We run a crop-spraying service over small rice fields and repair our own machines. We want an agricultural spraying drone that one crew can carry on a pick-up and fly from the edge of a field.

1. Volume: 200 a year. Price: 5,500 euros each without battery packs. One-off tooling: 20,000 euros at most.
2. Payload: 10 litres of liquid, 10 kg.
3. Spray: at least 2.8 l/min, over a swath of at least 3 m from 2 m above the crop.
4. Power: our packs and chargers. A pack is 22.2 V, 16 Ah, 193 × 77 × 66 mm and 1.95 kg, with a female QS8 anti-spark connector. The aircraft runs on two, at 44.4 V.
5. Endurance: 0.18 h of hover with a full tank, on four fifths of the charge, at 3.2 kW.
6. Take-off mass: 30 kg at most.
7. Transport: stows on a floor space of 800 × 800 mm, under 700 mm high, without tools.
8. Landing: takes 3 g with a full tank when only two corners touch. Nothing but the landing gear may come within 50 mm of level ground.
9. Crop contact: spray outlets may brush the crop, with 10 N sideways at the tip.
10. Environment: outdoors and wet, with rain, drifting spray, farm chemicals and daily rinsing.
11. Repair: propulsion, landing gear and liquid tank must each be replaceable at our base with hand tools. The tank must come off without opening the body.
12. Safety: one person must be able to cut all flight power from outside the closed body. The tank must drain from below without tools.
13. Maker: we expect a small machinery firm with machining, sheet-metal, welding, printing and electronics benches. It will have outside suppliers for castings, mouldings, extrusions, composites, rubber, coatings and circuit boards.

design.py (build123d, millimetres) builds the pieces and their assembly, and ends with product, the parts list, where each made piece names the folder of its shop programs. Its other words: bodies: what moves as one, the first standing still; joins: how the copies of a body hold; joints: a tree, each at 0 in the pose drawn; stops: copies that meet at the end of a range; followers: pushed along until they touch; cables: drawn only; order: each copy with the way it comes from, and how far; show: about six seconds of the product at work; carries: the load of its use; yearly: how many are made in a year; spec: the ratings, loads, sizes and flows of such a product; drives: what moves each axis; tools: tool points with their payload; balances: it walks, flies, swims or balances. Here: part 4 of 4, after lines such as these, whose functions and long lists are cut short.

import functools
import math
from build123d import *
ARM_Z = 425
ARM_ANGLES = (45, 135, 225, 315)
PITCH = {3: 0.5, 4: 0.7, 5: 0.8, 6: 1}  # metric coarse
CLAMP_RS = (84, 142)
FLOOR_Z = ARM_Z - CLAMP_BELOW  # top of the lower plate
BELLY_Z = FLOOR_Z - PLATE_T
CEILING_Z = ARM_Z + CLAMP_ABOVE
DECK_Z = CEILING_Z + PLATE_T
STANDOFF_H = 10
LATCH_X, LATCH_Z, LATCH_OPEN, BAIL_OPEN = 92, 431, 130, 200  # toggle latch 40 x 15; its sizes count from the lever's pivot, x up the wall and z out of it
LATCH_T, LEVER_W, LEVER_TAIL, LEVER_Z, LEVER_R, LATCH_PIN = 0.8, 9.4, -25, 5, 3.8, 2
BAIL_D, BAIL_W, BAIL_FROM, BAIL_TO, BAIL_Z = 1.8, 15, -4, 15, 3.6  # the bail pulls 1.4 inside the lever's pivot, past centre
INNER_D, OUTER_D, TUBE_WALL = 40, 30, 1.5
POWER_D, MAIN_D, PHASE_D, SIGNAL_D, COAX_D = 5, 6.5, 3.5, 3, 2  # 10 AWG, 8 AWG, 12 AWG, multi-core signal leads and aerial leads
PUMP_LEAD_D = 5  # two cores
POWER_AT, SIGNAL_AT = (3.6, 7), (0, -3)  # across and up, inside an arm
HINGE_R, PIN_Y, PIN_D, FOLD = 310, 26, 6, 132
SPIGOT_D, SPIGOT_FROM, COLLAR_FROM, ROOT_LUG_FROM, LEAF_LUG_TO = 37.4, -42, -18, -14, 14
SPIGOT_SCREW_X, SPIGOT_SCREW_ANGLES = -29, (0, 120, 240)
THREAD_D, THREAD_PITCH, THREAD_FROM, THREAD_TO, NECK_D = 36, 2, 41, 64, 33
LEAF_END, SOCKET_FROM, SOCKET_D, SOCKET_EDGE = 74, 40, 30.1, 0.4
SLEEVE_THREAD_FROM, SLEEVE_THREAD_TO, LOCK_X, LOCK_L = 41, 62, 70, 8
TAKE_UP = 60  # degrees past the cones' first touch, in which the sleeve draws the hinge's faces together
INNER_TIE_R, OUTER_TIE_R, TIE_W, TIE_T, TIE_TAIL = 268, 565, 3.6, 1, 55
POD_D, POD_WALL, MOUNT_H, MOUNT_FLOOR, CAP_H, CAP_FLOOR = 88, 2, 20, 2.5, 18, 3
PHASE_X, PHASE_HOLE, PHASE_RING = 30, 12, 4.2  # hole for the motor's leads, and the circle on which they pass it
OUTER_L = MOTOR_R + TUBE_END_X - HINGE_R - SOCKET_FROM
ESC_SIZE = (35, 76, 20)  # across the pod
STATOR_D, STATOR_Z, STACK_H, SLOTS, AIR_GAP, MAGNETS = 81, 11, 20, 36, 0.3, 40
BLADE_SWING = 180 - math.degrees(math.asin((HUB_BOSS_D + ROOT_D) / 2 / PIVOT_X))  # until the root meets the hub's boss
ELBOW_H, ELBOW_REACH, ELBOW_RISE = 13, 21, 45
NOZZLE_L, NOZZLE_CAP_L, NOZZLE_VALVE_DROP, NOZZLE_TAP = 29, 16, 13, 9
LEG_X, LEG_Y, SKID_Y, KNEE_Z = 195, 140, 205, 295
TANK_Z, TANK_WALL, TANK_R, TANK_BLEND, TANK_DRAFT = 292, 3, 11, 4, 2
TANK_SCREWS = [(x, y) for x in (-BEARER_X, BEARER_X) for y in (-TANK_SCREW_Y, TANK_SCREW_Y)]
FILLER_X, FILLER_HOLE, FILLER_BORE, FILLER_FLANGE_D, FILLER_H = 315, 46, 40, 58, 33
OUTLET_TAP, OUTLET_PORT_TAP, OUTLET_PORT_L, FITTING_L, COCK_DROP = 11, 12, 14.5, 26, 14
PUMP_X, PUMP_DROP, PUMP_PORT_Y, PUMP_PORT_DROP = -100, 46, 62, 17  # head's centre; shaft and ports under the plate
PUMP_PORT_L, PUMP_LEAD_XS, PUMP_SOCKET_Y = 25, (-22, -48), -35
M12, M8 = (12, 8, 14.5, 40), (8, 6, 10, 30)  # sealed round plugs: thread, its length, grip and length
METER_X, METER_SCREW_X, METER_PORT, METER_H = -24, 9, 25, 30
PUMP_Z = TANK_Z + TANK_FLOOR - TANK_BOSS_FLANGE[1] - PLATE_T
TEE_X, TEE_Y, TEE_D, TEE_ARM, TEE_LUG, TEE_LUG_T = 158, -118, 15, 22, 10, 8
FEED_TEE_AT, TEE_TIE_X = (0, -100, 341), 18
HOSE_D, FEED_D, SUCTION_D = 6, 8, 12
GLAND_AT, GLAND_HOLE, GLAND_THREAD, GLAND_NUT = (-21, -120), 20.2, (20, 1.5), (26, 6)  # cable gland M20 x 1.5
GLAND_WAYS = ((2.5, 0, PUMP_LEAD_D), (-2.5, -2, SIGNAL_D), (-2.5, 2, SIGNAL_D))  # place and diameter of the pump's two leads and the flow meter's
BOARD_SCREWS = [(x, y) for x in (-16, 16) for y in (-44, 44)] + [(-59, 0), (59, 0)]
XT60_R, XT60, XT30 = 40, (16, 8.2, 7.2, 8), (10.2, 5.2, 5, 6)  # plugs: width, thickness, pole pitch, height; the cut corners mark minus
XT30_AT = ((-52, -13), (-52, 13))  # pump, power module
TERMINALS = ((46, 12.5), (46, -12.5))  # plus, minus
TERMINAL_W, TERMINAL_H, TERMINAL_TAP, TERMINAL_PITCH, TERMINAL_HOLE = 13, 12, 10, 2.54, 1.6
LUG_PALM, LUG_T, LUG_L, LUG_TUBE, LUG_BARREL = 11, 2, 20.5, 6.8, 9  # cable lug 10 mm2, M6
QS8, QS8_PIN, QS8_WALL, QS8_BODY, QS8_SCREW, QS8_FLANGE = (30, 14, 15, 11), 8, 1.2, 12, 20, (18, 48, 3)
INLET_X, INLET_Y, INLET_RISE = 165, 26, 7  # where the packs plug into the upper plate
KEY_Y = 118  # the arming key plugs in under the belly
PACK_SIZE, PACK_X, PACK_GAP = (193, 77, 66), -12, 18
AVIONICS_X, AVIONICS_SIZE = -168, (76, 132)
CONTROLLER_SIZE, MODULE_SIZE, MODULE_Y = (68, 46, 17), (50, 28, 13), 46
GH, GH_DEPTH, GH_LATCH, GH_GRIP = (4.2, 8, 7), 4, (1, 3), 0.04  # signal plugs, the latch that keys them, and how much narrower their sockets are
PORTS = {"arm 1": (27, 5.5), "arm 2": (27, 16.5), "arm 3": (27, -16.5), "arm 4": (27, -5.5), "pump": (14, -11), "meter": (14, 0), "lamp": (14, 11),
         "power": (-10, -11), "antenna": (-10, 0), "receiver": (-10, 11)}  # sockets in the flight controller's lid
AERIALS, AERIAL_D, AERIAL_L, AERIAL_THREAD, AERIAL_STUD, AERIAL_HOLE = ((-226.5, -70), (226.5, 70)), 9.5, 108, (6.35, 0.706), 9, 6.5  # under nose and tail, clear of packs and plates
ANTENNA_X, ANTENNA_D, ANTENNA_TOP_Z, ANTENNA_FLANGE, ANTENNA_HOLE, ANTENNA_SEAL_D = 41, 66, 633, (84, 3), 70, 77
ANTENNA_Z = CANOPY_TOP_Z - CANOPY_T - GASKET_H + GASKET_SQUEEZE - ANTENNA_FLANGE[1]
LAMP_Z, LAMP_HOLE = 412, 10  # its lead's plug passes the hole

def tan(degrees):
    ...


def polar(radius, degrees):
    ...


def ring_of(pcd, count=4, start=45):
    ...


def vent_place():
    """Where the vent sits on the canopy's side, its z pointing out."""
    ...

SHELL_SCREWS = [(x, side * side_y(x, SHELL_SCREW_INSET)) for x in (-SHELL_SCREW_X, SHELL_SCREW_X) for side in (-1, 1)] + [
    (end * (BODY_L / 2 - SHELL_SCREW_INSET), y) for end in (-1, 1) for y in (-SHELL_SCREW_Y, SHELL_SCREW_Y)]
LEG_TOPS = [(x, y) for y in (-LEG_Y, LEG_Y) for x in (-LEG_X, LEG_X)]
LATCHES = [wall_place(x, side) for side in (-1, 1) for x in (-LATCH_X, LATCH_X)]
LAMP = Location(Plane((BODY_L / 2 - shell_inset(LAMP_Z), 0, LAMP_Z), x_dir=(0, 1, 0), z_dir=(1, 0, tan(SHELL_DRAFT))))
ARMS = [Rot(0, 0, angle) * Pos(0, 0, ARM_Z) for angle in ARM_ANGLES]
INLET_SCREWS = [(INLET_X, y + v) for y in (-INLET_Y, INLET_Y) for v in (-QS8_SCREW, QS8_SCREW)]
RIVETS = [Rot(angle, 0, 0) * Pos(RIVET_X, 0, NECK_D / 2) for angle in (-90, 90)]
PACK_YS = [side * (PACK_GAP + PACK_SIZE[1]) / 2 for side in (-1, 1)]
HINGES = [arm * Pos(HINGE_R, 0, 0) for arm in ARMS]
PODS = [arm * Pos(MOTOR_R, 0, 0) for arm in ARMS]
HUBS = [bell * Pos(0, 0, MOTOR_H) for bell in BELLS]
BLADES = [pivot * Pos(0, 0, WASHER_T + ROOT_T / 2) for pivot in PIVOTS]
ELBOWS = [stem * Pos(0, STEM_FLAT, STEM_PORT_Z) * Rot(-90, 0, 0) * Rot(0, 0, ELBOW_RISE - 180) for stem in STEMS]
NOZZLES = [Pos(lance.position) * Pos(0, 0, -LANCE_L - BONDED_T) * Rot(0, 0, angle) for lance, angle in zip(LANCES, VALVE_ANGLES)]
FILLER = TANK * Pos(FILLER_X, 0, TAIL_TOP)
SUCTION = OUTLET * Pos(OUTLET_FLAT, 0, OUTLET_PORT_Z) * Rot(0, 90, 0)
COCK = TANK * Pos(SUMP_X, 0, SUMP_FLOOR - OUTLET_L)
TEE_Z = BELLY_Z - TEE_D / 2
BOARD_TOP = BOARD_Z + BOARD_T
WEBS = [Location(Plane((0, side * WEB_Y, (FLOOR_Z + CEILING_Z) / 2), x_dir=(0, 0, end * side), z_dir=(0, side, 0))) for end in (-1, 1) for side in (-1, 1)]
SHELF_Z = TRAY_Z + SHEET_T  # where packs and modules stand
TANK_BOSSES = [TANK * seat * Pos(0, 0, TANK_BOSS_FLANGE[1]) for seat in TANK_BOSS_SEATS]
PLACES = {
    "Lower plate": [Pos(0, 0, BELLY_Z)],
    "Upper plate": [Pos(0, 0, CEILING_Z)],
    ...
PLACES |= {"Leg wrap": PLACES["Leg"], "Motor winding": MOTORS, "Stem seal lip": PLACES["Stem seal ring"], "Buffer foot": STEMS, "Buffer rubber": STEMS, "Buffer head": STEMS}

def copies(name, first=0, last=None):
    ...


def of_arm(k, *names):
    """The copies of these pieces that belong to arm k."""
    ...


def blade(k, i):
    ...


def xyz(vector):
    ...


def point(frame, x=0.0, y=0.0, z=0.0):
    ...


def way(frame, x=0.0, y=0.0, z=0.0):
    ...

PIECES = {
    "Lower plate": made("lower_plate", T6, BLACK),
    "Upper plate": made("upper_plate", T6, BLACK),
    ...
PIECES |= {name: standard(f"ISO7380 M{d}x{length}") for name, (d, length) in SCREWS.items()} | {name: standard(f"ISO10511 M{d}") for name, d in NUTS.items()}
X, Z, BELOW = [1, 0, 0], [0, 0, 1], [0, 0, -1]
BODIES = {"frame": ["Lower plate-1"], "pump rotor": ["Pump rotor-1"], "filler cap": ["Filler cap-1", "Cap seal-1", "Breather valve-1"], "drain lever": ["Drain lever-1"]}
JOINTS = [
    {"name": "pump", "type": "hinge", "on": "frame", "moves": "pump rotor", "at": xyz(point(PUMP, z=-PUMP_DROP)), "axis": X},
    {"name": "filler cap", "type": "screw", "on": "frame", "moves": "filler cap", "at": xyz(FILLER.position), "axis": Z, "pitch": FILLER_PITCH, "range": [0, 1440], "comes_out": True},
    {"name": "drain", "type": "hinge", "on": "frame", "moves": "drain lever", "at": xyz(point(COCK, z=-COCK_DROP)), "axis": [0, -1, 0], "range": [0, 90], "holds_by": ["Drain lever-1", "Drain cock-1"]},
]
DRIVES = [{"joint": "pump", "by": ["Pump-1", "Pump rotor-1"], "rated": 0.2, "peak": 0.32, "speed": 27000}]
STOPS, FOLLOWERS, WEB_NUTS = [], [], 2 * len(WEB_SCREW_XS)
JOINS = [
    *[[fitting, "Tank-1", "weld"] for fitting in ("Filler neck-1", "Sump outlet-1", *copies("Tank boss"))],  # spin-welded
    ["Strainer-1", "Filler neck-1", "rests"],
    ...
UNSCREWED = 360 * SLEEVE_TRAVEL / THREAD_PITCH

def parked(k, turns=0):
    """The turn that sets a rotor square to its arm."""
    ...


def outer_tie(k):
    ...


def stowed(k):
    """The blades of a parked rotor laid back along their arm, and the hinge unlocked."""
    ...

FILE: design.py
for k, n in enumerate(range(1, len(ARMS) + 1)):
    outward = way(ARMS[k], x=1)
    BODIES[f"arm {n}"] = [outer_tie(k), *of_arm(
        k, "Hinge leaf", "Outer tube", "Tube rivet", "Sleeve stop", "Motor mount", "Mount cap", "Neck screw, thread lock", "Pod screw, thread lock", "Pod key screw, thread lock", "Speed controller",
        "Motor grommet", "Motor base", "Motor winding", "Motor bearing", "Motor screw, thread lock", "Buffer head", "Buffer rubber", "Buffer foot", "Stem screw, thread lock", "Stem root", "Hose elbow",
        "Stem tube", "Stem seal ring", "Stem seal lip", "Nozzle body", "Nozzle filter", "Nozzle tip", "Nozzle cap")]
    BODIES[f"sleeve {n}"], BODIES[f"lock {n}"] = of_arm(k, "Lock sleeve"), of_arm(k, "Sleeve lock screw")
    BODIES[f"rotor {n}"] = of_arm(k, "Motor bell", "Motor circlip", "Propeller hub", "Hub cap", "Hub screw, thread lock", "Blade bush", "Blade washer", "Blade top washer", "Blade friction ring", "Blade bolt, thread lock")
    JOINTS += [
        {"name": f"fold {n}", "type": "hinge", "on": "frame", "moves": f"arm {n}", "at": xyz(point(HINGES[k], y=PIN_Y)), "axis": Z, "range": [0, FOLD], "holds_by": [f"Hinge leaf-{n}", f"Hinge root-{n}"],
         "after": parked(k) | parked(n % len(ARMS)) | stowed(k)},  # the sleeve locks the open arm; unlocked, the disc springs' friction holds it at any angle
        {"name": f"sleeve {n}", "type": "screw", "on": f"arm {n}", "moves": f"sleeve {n}", "at": xyz(HINGES[k].position), "axis": outward, "pitch": THREAD_PITCH, "range": [-TAKE_UP, UNSCREWED],
         "after": {f"lock {n}": 360}, "holds_by": [f"Sleeve lock screw-{n}", f"Hinge leaf-{n}"]},
        {"name": f"lock {n}", "type": "screw", "on": f"sleeve {n}", "moves": f"lock {n}", "at": xyz(point(HINGES[k], LOCK_X)), "axis": Z, "pitch": PITCH[4], "range": [0, 2880], "comes_out": True},
        {"name": f"rotor {n}", "type": "hinge", "on": f"arm {n}", "moves": f"rotor {n}", "at": xyz(HUBS[k].position), "axis": Z},
    ]
    STOPS += [{"joint": f"fold {n}", "at": at, "between": [f"Hinge leaf-{n}", f"Hinge root-{n}"]} for at in (0, FOLD)]
    STOPS.append({"joint": f"sleeve {n}", "at": UNSCREWED, "between": [f"Lock sleeve-{n}", f"Sleeve stop-{n}"]})
    for i, letter in enumerate("ab"):
        BODIES[f"blade {n}{letter}"] = [blade(k, i)]
        JOINTS.append({"name": f"blade {n}{letter}", "type": "hinge", "on": f"rotor {n}", "moves": f"blade {n}{letter}", "at": xyz(BLADES[2 * k + i].position), "axis": Z,
                       "range": [-round(BLADE_SWING, 1), round(BLADE_SWING, 1)], "holds_by": [of_arm(k, "Blade friction ring")[i], blade(k, i)]})
    DRIVES.append({"joint": f"rotor {n}", "by": [f"Motor winding-{n}", f"Motor bell-{n}"], "rated": 3, "peak": 5, "speed": 24000})
    JOINS += [[f"Outer tube-{n}", f"Hinge leaf-{n}", "glue"], [f"Hinge root-{n}", f"Inner tube-{n}", "glue"],  # epoxy; at the outer tube's other end the neck screws clamp it between mount and cap
              [f"Speed controller-{n}", f"Motor mount-{n}", "glue"],  # on a heat-conducting adhesive pad
              [f"Sleeve stop-{n}", f"Outer tube-{n}", "glue"], [f"Motor grommet-{n}", f"Motor mount-{n}", "snap"],
              [f"Inner tie-{n}", f"Inner tube-{n}", "tie"], [outer_tie(k), f"Outer tube-{n}", "tie"], [f"Tube bung-{n}", f"Inner tube-{n}", "press"],
              *[[seal, "Lower plate-1", "glue"] for seal in of_arm(k, "Arm seal")],
              *[[clamp, f"Inner tube-{n}", "clamp"] for clamp in of_arm(k, "Arm clamp")]]

for n, latch in enumerate(LATCHES, 1):
    hooked = [f"Latch bail-{n}", f"Latch keeper-{n}"]
    BODIES[f"latch {n}"], BODIES[f"bail {n}"] = [f"Latch lever-{n}"], [f"Latch bail-{n}"]
    JOINTS += [
        {"name": f"latch {n}", "type": "hinge", "on": "frame", "moves": f"latch {n}", "at": xyz(point(latch, z=LEVER_Z)), "axis": way(latch, y=1), "range": [0, LATCH_OPEN], "holds_by": hooked},
        {"name": f"bail {n}", "type": "hinge", "on": f"latch {n}", "moves": f"bail {n}", "at": xyz(point(latch, BAIL_FROM, 0, BAIL_Z)), "axis": way(latch, y=-1), "range": [0, BAIL_OPEN]},
    ]
    FOLLOWERS.append({"joint": f"bail {n}", "between": hooked, "toward": -1})


def put(names, direction=Z, travel=30):
    return {"put": names if isinstance(names, list) else [names], "from": direction, "travel": travel}


def group(name, *steps):
    return {"group": name, "steps": list(steps)}


def first(name):
    return {"put": name if isinstance(name, list) else [name]}


def arm_steps(k):
    n, out, side = k + 1, way(ARMS[k], x=1), way(ARMS[k], y=1)
    own = lambda *names: of_arm(k, *names)
    ring, lip, top_screws = own("Stem seal ring"), own("Stem seal lip"), own("Clamp top screw, thread lock")
    stop_screw = top_screws.pop(1)
    return [
        group(f"inner arm {n}", first(own("Inner tube")), put(own("Tube bung"), way(ARMS[k], x=-1), 40), put(own("Hinge root"), out, 40),
              *[put(screw, way(ARMS[k] * Rot(angle, 0, 0), z=1), 15) for screw, angle in zip(own("Spigot screw, thread lock"), SPIGOT_SCREW_ANGLES)]),
        *[put(seal) for seal in own("Arm seal")], put(stop_screw), put(f"@inner arm {n}", out, 160), put(top_screws + own("Pinch screw, thread lock")),
        put(own("Hinge leaf"), side, 50), put(own("Hinge pin"), Z, 55), *[put(piece, BELOW, 20) for piece in own("Hinge spring", "Hinge washer", "Hinge nut")],
        put(own("Outer tube"), out, 45), *[put(rivet, way(HINGES[k] * at, z=1), 12) for rivet, at in zip(own("Tube rivet"), RIVETS)],
        put(own("Lock sleeve"), out, OUTER_L + 30), put(own("Sleeve lock screw"), Z, 12), put(own("Sleeve stop"), out, OUTER_L),
        group(f"drive {n}", first(own("Motor mount")), put(own("Motor grommet"), Z, 10), put(own("Motor base", "Motor winding", "Motor bearing", "Motor bell", "Motor circlip")),
              put(own("Motor screw, thread lock"), BELOW), put(own("Speed controller"), BELOW), put(own("Pod key screw, thread lock"))),
        group(f"pod cap {n}", first(own("Mount cap")), put(own("Buffer head", "Buffer rubber", "Buffer foot"), BELOW), put(own("Stem screw, thread lock"))),
        put(f"@drive {n}"), put(f"@pod cap {n}", BELOW), put(own("Neck screw, thread lock", "Pod screw, thread lock"), BELOW),
        put(own("Stem root"), BELOW), put(own("Hose elbow"), side, 15),
        put([ring[0], lip[0]], BELOW, 15), put(own("Stem tube"), BELOW, 20), put([ring[1], lip[1]], BELOW, 15),
        put(own("Nozzle body", "Nozzle filter", "Nozzle tip", "Nozzle cap"), BELOW, 15),
        {"put": [*own("Inner tie"), outer_tie(k)], "in_place": "tied"},
    ]


def web_steps(k):
    nuts = copies("Web nut", k * WEB_NUTS, (k + 1) * WEB_NUTS)
    return [group(f"web {k + 1}", first(f"Frame web-{k + 1}"), put(nuts[::2], Z, 10), put(nuts[1::2], BELOW, 10)), put(f"@web {k + 1}")]


def latch_steps(k):
    """The lever is swung up while its base is screwed on."""
    own, out, inward = lambda *names: of_arm(k, *names), way(LATCHES[k], z=1), way(LATCHES[k], z=-1)
    return [put(own("Latch base", "Latch lever", "Latch bail"), out), put(own("Latch screw"), out, 15) | {"aside": {f"Latch lever-{k + 1}": way(LATCHES[k], z=40)}},
            put(own("Latch washer"), inward, 15), put(own("Latch nut"), inward, 15)]


BOARD_POSTS, DECK_SCREWS = len(BOARD_SCREWS), len(INLET_SCREWS)
ORDER = [  # the frame is closed first, with the battery's harness, which is soldered on the bench; tank, board, arms and shell go on after it, and come off without opening it
    first("Lower plate-1"), put(copies("Arm clamp")), put(copies("Clamp foot screw, thread lock"), BELOW), put("Cable gland-1", BELOW, 15), put("Gland nut-1", Z, 10),
    put("Key socket-1"), put(copies("Connector screw", DECK_SCREWS), BELOW), put(copies("Connector nut", DECK_SCREWS)),
    put(copies("Standoff", 0, BOARD_POSTS)), put(copies("Standoff foot screw, thread lock", 0, BOARD_POSTS), BELOW),
    *[step for k in range(len(WEBS)) for step in web_steps(k)],
    put(copies("Cross beam"), BELOW), put(copies("Web foot screw, thread lock"), BELOW), put(copies("Leg socket"), BELOW), put(copies("Socket screw, thread lock")),
    put(copies("Hose tee"), BELOW), put(copies("Tee screw"), BELOW), put(copies("Tee nut")), put(copies("Aerial"), BELOW), put(copies("Aerial nut")),
    group("deck", first("Upper plate-1"), put(copies("Standoff", BOARD_POSTS)), put(copies("Standoff foot screw, thread lock", BOARD_POSTS), BELOW), put(copies("Battery plug"), BELOW),
          put(copies("Connector screw", 0, DECK_SCREWS)), put(copies("Connector nut", 0, DECK_SCREWS), BELOW)),
    put("@deck"), put(copies("Web top screw, thread lock")),
    *[step for k in (1, 2) for step in (group(f"leg {k}", first(f"Leg-{k}"), {"put": [f"Leg wrap-{k}"], "along": f"Leg-{k}"}), put(f"@leg {k}", BELOW, 60))],
    *[step for (x, _), bolt, nut in zip(LEG_TOPS, copies("Leg bolt"), copies("Leg nut")) for step in (put(bolt, [x / LEG_X, 0, 0], 40), put(nut, [-x / LEG_X, 0, 0], 12))],
    group("pump set", first("Pump plate-1"), put(["Pump-1", "Pump rotor-1"], BELOW), put(copies("Pump screw, thread lock")), put("Flow meter-1", BELOW), put(copies("Meter screw, thread lock"))),
    group("tank", first("Tank-1"), put("Filler neck-1"), put("Sump outlet-1", BELOW),
          *[put([boss, insert], way(at, z=1)) for boss, insert, at in zip(copies("Tank boss"), copies("Tank insert"), TANK_BOSSES)],
          put("Suction fitting-1", way(SUCTION, z=1), 15), put(["Drain cock-1", "Drain lever-1"], BELOW, 15), put("Strainer-1", Z, 65),
          put("@pump set", BELOW), put(copies("Tank screw, thread lock", len(TANK_SCREWS)), BELOW), put(copies("Tank bearer")), put(copies("Tank screw, thread lock", 0, len(TANK_SCREWS)))),
    put("@tank", BELOW, 60), put(copies("Bearer screw, nylon patch"), BELOW), put(["Pump plug-1", "Sensor plug-1"], [0, -1, 0], 15), put("Sensor plug-2", BELOW, 15),
    put("Feed tee-1", [0, -1, 0]), {"put": ["Tee tie-1"], "in_place": "tied"},
    group("board", first("Distribution board-1"), put(copies("Arm socket") + copies("Feed socket") + copies("Board terminal"))),
    put("@board", Z, 70), put(copies("Standoff top screw, thread lock", 0, BOARD_POSTS), Z, 70), put(copies("Cable lug"), Z, 50), put(copies("Terminal screw, thread lock"), Z, 60),
    *[step for k in range(len(ARMS)) for step in arm_steps(k)],
    put(copies("Arm plug") + copies("Feed plug"), Z, 70),
    group("shell", first("Body shell-1"), put("Canopy gasket-1"), put("Status lamp-1", way(LAMP, z=1)), *[step for k in range(len(LATCHES)) for step in latch_steps(k)]),
    put("@shell", Z, 100), put(copies("Shell washer")), put(copies("Shell screw")),
    *[{"put": [nut], "path": [[0, 0, -10], [0, math.copysign(250, y), 0]]} for nut, (_, y) in zip(copies("Shell nut"), SHELL_SCREWS)],
    group("antenna", first("Satellite antenna-1"), put("Antenna seal-1"), put(copies("Antenna mast"), BELOW)),
    group("tray", first("Battery tray-1"), put(copies("Pack pad")), put("@antenna"), put(copies("Mast screw, thread lock"), BELOW)),
    put("@tray"), put("Avionics plate-1"), put(copies("Standoff top screw, thread lock", BOARD_POSTS)), put(["Flight controller-1", "Power module-1", "Radio receiver-1"]), put(copies("Signal plug"), Z, 15),
    *[{"put": [pack], "path": [[0, 0, 25], [0, math.copysign(200, y), 0]]} for pack, y in zip(copies("Battery pack"), PACK_YS)], {"put": copies("Battery strap"), "in_place": "tied"},
    put(copies("Propeller hub")), put(copies("Blade bush")), put(copies("Blade washer")), put(copies("Propeller blade CCW") + copies("Propeller blade CW")),
    put(copies("Blade friction ring")), put(copies("Blade top washer")), put(copies("Hub cap")), put(copies("Hub screw, thread lock") + copies("Blade bolt, thread lock")),
    put(copies("Battery socket"), Z, 20),
    group("cap", first("Filler cap-1"), put("Cap seal-1", BELOW), put("Breather valve-1", Z, 15)), put("@cap"),
    group("canopy", first("Canopy-1"), put("Canopy vent-1", way(vent_place(), z=1), 15),
          *[step for k, latch in enumerate(LATCHES) for step in (put(of_arm(k, "Latch keeper"), way(latch, z=1), 15), put(of_arm(k, "Keeper screw"), way(latch, z=-1), 15))]),
    put("@canopy", Z, 200) | {"aside": {bail: way(latch, z=10) for bail, latch in zip(copies("Latch bail"), LATCHES)}},  # the bails are swung out
    put("Arming key-1", BELOW, 20),  # last in before a flight, and first out after it
]


def lead(d, finish, radius, *corners):
    """A cable or hose through corners, each rounded to radius or to its own; a body's name holds for the corners after it."""
    body, way_points = "frame", []
    for corner in corners:
        if isinstance(corner, str):
            body = corner
        else:
            at, own = corner if isinstance(corner, list) else (corner, radius)
            way_points.append((body, Vector(at), own))
    heads = [(b[1] - a[1]).normalized() for a, b in zip(way_points, way_points[1:])]
    through = [(way_points[0][0], way_points[0][1], heads[0])]
    for (body, at, own), before, after in zip(way_points[1:], heads, heads[1:]):
        reach = own * tan(before.get_angle(after) / 2)
        through += [(body, at - before * reach, before), (body, at + after * reach, after)]
    through.append((way_points[-1][0], way_points[-1][1], heads[-1]))
    through = [here for here, last in zip(through, [None, *through]) if last is None or (here[1] - last[1]).length > 0.5]
    return {"d": d, "finish": finish, "through": [[body, xyz(at), xyz(head)] for body, at, head in through]}


RED, BLACK_LEAD, WHITE_LEAD, HOSE = "red rubber", "black rubber", "white rubber", "#1d2a2c plastic"
COIL_FROM, COIL_PITCH, COIL_R = 118, 66, 14  # two loose turns in the inner tube are the slack for the fold
BRAID_D, BRAID_Z = 12, 3  # a braided sleeve gathers the leads through the hinge, and keeps them out of its joint
POWER_GATHERED, SIGNAL_GATHERED = (2.6, 4), (0, 0.5)
BUNDLE_Z, DECK_LEAD_Z, FLOOR_LEAD_Z = ARM_Z + 5, DECK_Z + STANDOFF_H / 2, FLOOR_Z + 4
PLUG_TOP, DROP_X = SHELF_Z + CONTROLLER_SIZE[2] + GH[2] - GH_DEPTH, -123  # the signal leads go down between avionics plate and tray


def port(name, z=PLUG_TOP):
    x, y = PORTS[name]
    return AVIONICS_X + x, y, z


def from_port(name, down_to):
    """Up out of a plug, over the flight controller's rear edge, and down."""
    over, y = PLUG_TOP + 3 * SIGNAL_D, PORTS[name][1]
    return [port(name), port(name, over), (DROP_X, y, over), (DROP_X, y, down_to)]


def arm_leads(k):
    arm, hinge, pod, body = ARMS[k], HINGES[k], PODS[k], f"arm {k + 1}"
    plug_z, esc_x, out = BOARD_TOP + 2.5 * XT60[3] - ARM_Z, -ESC_SIZE[0] / 2, []
    end, side = (math.copysign(1, v) for v in polar(1, ARM_ANGLES[k]))

    def down_the_arm(y, z, gathered):
        coil = [point(arm, COIL_FROM + COIL_PITCH * step / 6, *polar(COIL_R, math.degrees(math.atan2(z, y)) + 60 * step)) for step in range(1, 12)]
        return [point(arm, COIL_FROM, y, z), *coil, point(arm, COIL_FROM + 2 * COIL_PITCH + 3, y, z), point(hinge, SPIGOT_FROM, *gathered), body, point(hinge, SOCKET_FROM, *gathered), point(pod, esc_x, *gathered)]

    for pole, finish in ((1, RED), (-1, BLACK_LEAD)):
        y, z = pole * POWER_AT[0], POWER_AT[1]
        out.append(lead(POWER_D, finish, 16, point(arm, XT60_R, y, plug_z), point(arm, XT60_R, y, plug_z + 23), point(arm, CLAMP_RS[0], y, z), *down_the_arm(y, z, (pole * POWER_GATHERED[0], POWER_GATHERED[1]))))
    y = PORTS[body][1]
    across = [(-88, y, BUNDLE_Z), (-66, side * 24, BUNDLE_Z)] if end < 0 else [(-52, side * 3, BUNDLE_Z), (20, side * 3, BUNDLE_Z)]
    out.append(lead(SIGNAL_D, WHITE_LEAD, 9, *from_port(body, BUNDLE_Z), *across, point(arm, 50, -end * side * 15, 4), point(arm, 66, *SIGNAL_AT), *down_the_arm(*SIGNAL_AT, SIGNAL_GATHERED)))
    out.append(lead(BRAID_D, "black fabric", 36, point(hinge, SPIGOT_FROM, 0, BRAID_Z), body, point(hinge, SOCKET_FROM, 0, BRAID_Z)))
    for (x, y), finish in zip(ring_of(PHASE_RING, 3, 0), (RED, "yellow rubber", "blue rubber")):
        out.append(lead(PHASE_D, finish, 11, body, point(pod, -esc_x - 2, 2 * y, 4 - x), point(pod, PHASE_X + x, y, 4 - x), point(pod, PHASE_X + x, y, MOUNT_H + STATOR_Z - 3)))
    under_inner, under_outer = (-(d + HOSE_D) / 2 - 0.2 for d in (INNER_D, OUTER_D))
    out.append(lead(HOSE_D, HOSE, 20, (end * TEE_X, TEE_Y + side * (TEE_ARM - 12), TEE_Z), (end * TEE_X, side * 160, TEE_Z), point(arm, INNER_TIE_R - 12, 0, under_inner),
                    [point(arm, INNER_TIE_R + 16, 0, under_inner), 50], body, [point(arm, 410, 0, -88), 210], [point(arm, OUTER_TIE_R - 28, 0, under_outer), 90],
                    [point(arm, OUTER_TIE_R + 35, 0, under_outer), 80], [point(ELBOWS[k], ELBOW_REACH + 42, 0, ELBOW_H), 50], point(ELBOWS[k], 6, 0, ELBOW_H)))
    return out


def battery_leads():
    """Each connector's pole at -y, under its cut corners, is minus. The two outer poles go to the board; the two inner ones are the series link, which runs through the arming key."""
    pack_end, pack_z, pole = PACK_X + PACK_SIZE[0] / 2, SHELF_Z + PACK_SIZE[2] - 16, QS8[2] / 2
    socket_z, plug_z, lug_z, key_z, out = DECK_Z + INLET_RISE + QS8_BODY, DECK_Z + INLET_RISE - QS8[3] - QS8_BODY, BOARD_TOP + TERMINAL_H + LUG_TUBE / 2, BELLY_Z + QS8_BODY, []
    for y in (-INLET_Y, INLET_Y):
        for v, finish in ((-pole, BLACK_LEAD), (pole, RED)):
            out.append(lead(MAIN_D, finish, 25, (pack_end, y + v, pack_z), (INLET_X, y + v, pack_z), (INLET_X, y + v, socket_z)))
    for (x, y), finish in zip(TERMINALS, (RED, BLACK_LEAD)):
        outer = math.copysign(INLET_Y + pole, y)
        out.append(lead(MAIN_D, finish, 20, (INLET_X, outer, plug_z), (INLET_X, outer, plug_z - 21), (x + LUG_L + 20, y, lug_z), (x + LUG_L, y, lug_z)))
    for side, finish, floor in ((1, BLACK_LEAD, ((98, 36), (94, 63), (64, 96))), (-1, RED, ((91, 28), (87, 58), (48, 92)))):
        inner = side * (INLET_Y - pole)
        out.append(lead(MAIN_D, finish, 20, (INLET_X, inner, plug_z), (INLET_X, inner, FLOOR_LEAD_Z), *[(x, y, FLOOR_LEAD_Z) for x, y in floor],
                        (side * pole, KEY_Y, key_z + 45 - 5 * side), (side * pole, KEY_Y, key_z)))
    return out


PORT_Z, FEED_TOP, (TEE_AT_X, TEE_AT_Y, TEE_AT_Z) = PUMP_Z - PUMP_PORT_DROP, BOARD_TOP + 2.5 * XT30[3], FEED_TEE_AT
MODULE_Z, OVER_GLAND = SHELF_Z + MODULE_SIZE[2] / 2, FLOOR_Z + 27
MODULE_FRONT, MODULE_REAR = AVIONICS_X - MODULE_SIZE[0] / 2, AVIONICS_X + MODULE_SIZE[0] / 2
PUMP_WAY, SIGNAL_WAY, METER_WAY = ((GLAND_AT[0] + x, GLAND_AT[1] + y) for x, y, _ in GLAND_WAYS)
PUMP_PLUG, (SIGNAL_PLUG, METER_PLUG) = PLACES["Pump plug"][0], PLACES["Sensor plug"]


def to_belly(name, hole, shift):
    """From the flight controller down, under the nose's left arm, and out through the gland."""
    floor = [(x + shift, y + shift, FLOOR_LEAD_Z) for x, y in ((-94, -38), (-92, -62), (-62, -96))]
    return [*from_port(name, FLOOR_LEAD_Z), *floor, (-44 + shift, hole[1], OVER_GLAND - shift), (*hole, OVER_GLAND - shift)]


def to_module(name, y):
    x, over = port(name)[0], PLUG_TOP + 3 * SIGNAL_D
    return lead(SIGNAL_D, BLACK_LEAD, 9, port(name), port(name, over), (x, y, over), (x, y, SHELF_Z + MODULE_SIZE[2]))

# Supply rails
#   44.4 V (50.4 V full), 72 A in hover, 224 A peak: two 6S packs in series, each on a QS8 connector; the arming key in the series link is the isolator, and is worked from outside.
#   8 AWG with lugs to the distribution board's terminals. The flight supply has no fuse, since one that opened would stop all four rotors
#     four speed controllers rated 80 A, 55 A each at peak torque and full speed: XT60 plugs, 10 AWG down each arm; three 12 AWG phase leads from each to its motor, soldered on the bench
#     pump with its own driver, 3.4 A: 5 A fuse, XT30 plug, two-core lead through the gland, M12 plug
#     power module, 0.4 A: 2 A fuse, XT30 plug, two-core lead
#   5 V, 3 A, from the power module: flight controller, and through it receiver, satellite antenna, status lamp and flow meter, each on one multi-core lead with a GH plug
# Signals: one lead from the flight controller to each speed controller, and one to the pump; two aerial leads from the receiver.
# There are no brakes, encoders or fans; the stop is a switch on the radio, which disarms the motors, and pulling the arming key cuts all power
CABLES = [  # the hoses stand among the cables, without their bores
    *battery_leads(),
    *[cable for k in range(len(ARMS)) for cable in arm_leads(k)],
    lead(4, BLACK_LEAD, 12, (*XT30_AT[1], FEED_TOP), (*XT30_AT[1], FEED_TOP + 21), (-92, -24, FEED_TOP + 21), (DROP_X, -26, FEED_TOP + 21), (DROP_X, -28, MODULE_Z), (MODULE_REAR, 4 - MODULE_Y, MODULE_Z)),
    to_module("power", -MODULE_Y), to_module("receiver", MODULE_Y),
    lead(SIGNAL_D, BLACK_LEAD, 12, (ANTENNA_X - 26, 0, ANTENNA_Z), (ANTENNA_X - 26, 0, 545), (-108, 0, 545), port("antenna", PLUG_TOP + 14), port("antenna")),
    lead(SIGNAL_D, BLACK_LEAD, 9, *from_port("lamp", DECK_LEAD_Z), (120, PORTS["lamp"][1], DECK_LEAD_Z), (145, 0, DECK_LEAD_Z), (217, 0, DECK_LEAD_Z), (217, 0, LAMP_Z), LAMP.position),
    lead(COAX_D, BLACK_LEAD, 8, (MODULE_FRONT, MODULE_Y, MODULE_Z), (-215, MODULE_Y, MODULE_Z), (-220, MODULE_Y - 20, 430), (*AERIALS[0], 430), (*AERIALS[0], BELLY_Z + AERIAL_STUD)),
    lead(COAX_D, BLACK_LEAD, 8, (MODULE_REAR, MODULE_Y + 6, MODULE_Z), (-128, MODULE_Y + 6, MODULE_Z), (-120, MODULE_Y + 6, DECK_LEAD_Z), (214, MODULE_Y + 6, DECK_LEAD_Z), (*AERIALS[1], 430),
         (*AERIALS[1], BELLY_Z + AERIAL_STUD)),
    lead(PUMP_LEAD_D, BLACK_LEAD, 16, (*XT30_AT[0], FEED_TOP), (*XT30_AT[0], CEILING_Z - 4), (-8, -52, CEILING_Z - 4), (-10, -80, OVER_GLAND + 4), (*PUMP_WAY, OVER_GLAND), (*PUMP_WAY, 150), (-50, -100, 135), (-54, -100, 215),
         [(-34, -100, 270), 22], [(0, -97, 270), 16], (-8, -106, 160), point(PUMP_PLUG, z=M12[3] + 30), point(PUMP_PLUG, z=-M12[1])),
    lead(SIGNAL_D, WHITE_LEAD, 9, *to_belly("pump", SIGNAL_WAY, -1.5), (*SIGNAL_WAY, 112), point(SIGNAL_PLUG, z=M8[3] + 20), point(SIGNAL_PLUG, z=-M8[1])),
    lead(SIGNAL_D, BLACK_LEAD, 9, *to_belly("meter", METER_WAY, 1.5), (*METER_WAY, 200), (-34, -124, 150), (-34, -124, 90), [(METER_X, -60, 58), 40], [point(METER_PLUG, z=M8[3] + 29), 25], point(METER_PLUG, z=-M8[1])),
    lead(SUCTION_D, "#56605a plastic", 40, point(SUCTION, z=6), point(SUCTION, z=FITTING_L + 34), (-12, -PUMP_PORT_Y - 8, PORT_Z + 2), (PUMP_X + PUMP_PORT_L + 16, -PUMP_PORT_Y, PORT_Z), (PUMP_X, -PUMP_PORT_Y, PORT_Z)),
    lead(FEED_D, HOSE, 25, (PUMP_X, PUMP_PORT_Y, PORT_Z), (METER_X - 12, PUMP_PORT_Y, PORT_Z)),
    lead(FEED_D, HOSE, 25, (METER_X + 12, PUMP_PORT_Y, PORT_Z), (34, PUMP_PORT_Y, PORT_Z), (30, 0, 88), (26, TEE_AT_Y - 2, 112), (TEE_AT_X + 16, TEE_AT_Y - 16, 200), (TEE_AT_X, TEE_AT_Y, 290), (TEE_AT_X, TEE_AT_Y, TEE_AT_Z - 8)),
    *[lead(FEED_D, HOSE, 40, (TEE_AT_X + end * 10, TEE_AT_Y, TEE_AT_Z), [(end * 52, TEE_AT_Y, TEE_AT_Z), 90], (end * 118, TEE_Y, TEE_Z), (end * (TEE_X - 10), TEE_Y, TEE_Z)) for end in (-1, 1)],
]


def all_arms(moves):
    return {joint: value for k in range(len(ARMS)) for joint, value in moves(k).items()}


SHOW = [
    {"move": all_arms(lambda k: parked(k, (4, -5)[k % 2])) | {"pump": 1800}, "seconds": 3.5, "steady": True},
    {"move": all_arms(lambda k: {f"lock {k + 1}": 360}), "seconds": 0.3},
    {"move": all_arms(stowed), "seconds": 1},
    {"move": all_arms(lambda k: {f"fold {k + 1}": FOLD}), "seconds": 1.7},
]
TANK_MOUTH = xyz(point(FILLER, z=FILLER_H - 5))
FLOWS = [
    {"of": "water", "bar": 0.03, "in": TANK_MOUTH, "out": xyz(point(SUCTION, z=FITTING_L - 2)), "bore": 8},
    {"of": "water", "bar": 0.03, "in": TANK_MOUTH, "out": xyz(point(COCK, z=-28)), "open": {"drain": 90}, "shut": {"drain": 0}, "bore": 7},
    {"of": "water", "bar": 3.5, "in": xyz(point(ELBOWS[0], ELBOW_REACH - 2, 0, ELBOW_H)), "out": xyz(point(NOZZLES[0], z=-NOZZLE_L - 16.5)), "bore": 1},
]
product = {
    "name": "Agricultural spraying drone, 10 litre quadcopter",
    "yearly": 200,
    "pieces": PIECES,
    "bodies": BODIES,
    "joins": JOINS,
    "joints": JOINTS,
    "stops": STOPS,
    "followers": FOLLOWERS,
    "drives": DRIVES,
    "tools": [{"on": "Tank-1", "at": [10, 0, TANK_Z - 30], "payload_kg": 10}],
    "balances": True,  # it flies
    "cables": CABLES,
    "order": ORDER,
    "show": SHOW,
    "carries": [{"on": ["Tank-1"], "newtons": 98}],
    "spec": {
        "grams": 16000,
        "volts": 44.4, "watts": 3200, "run_hours": 0.18,  # hovering with a full tank, on four fifths of the charge
        "use": "outdoor, wet", "flows": FLOWS,
    },
}
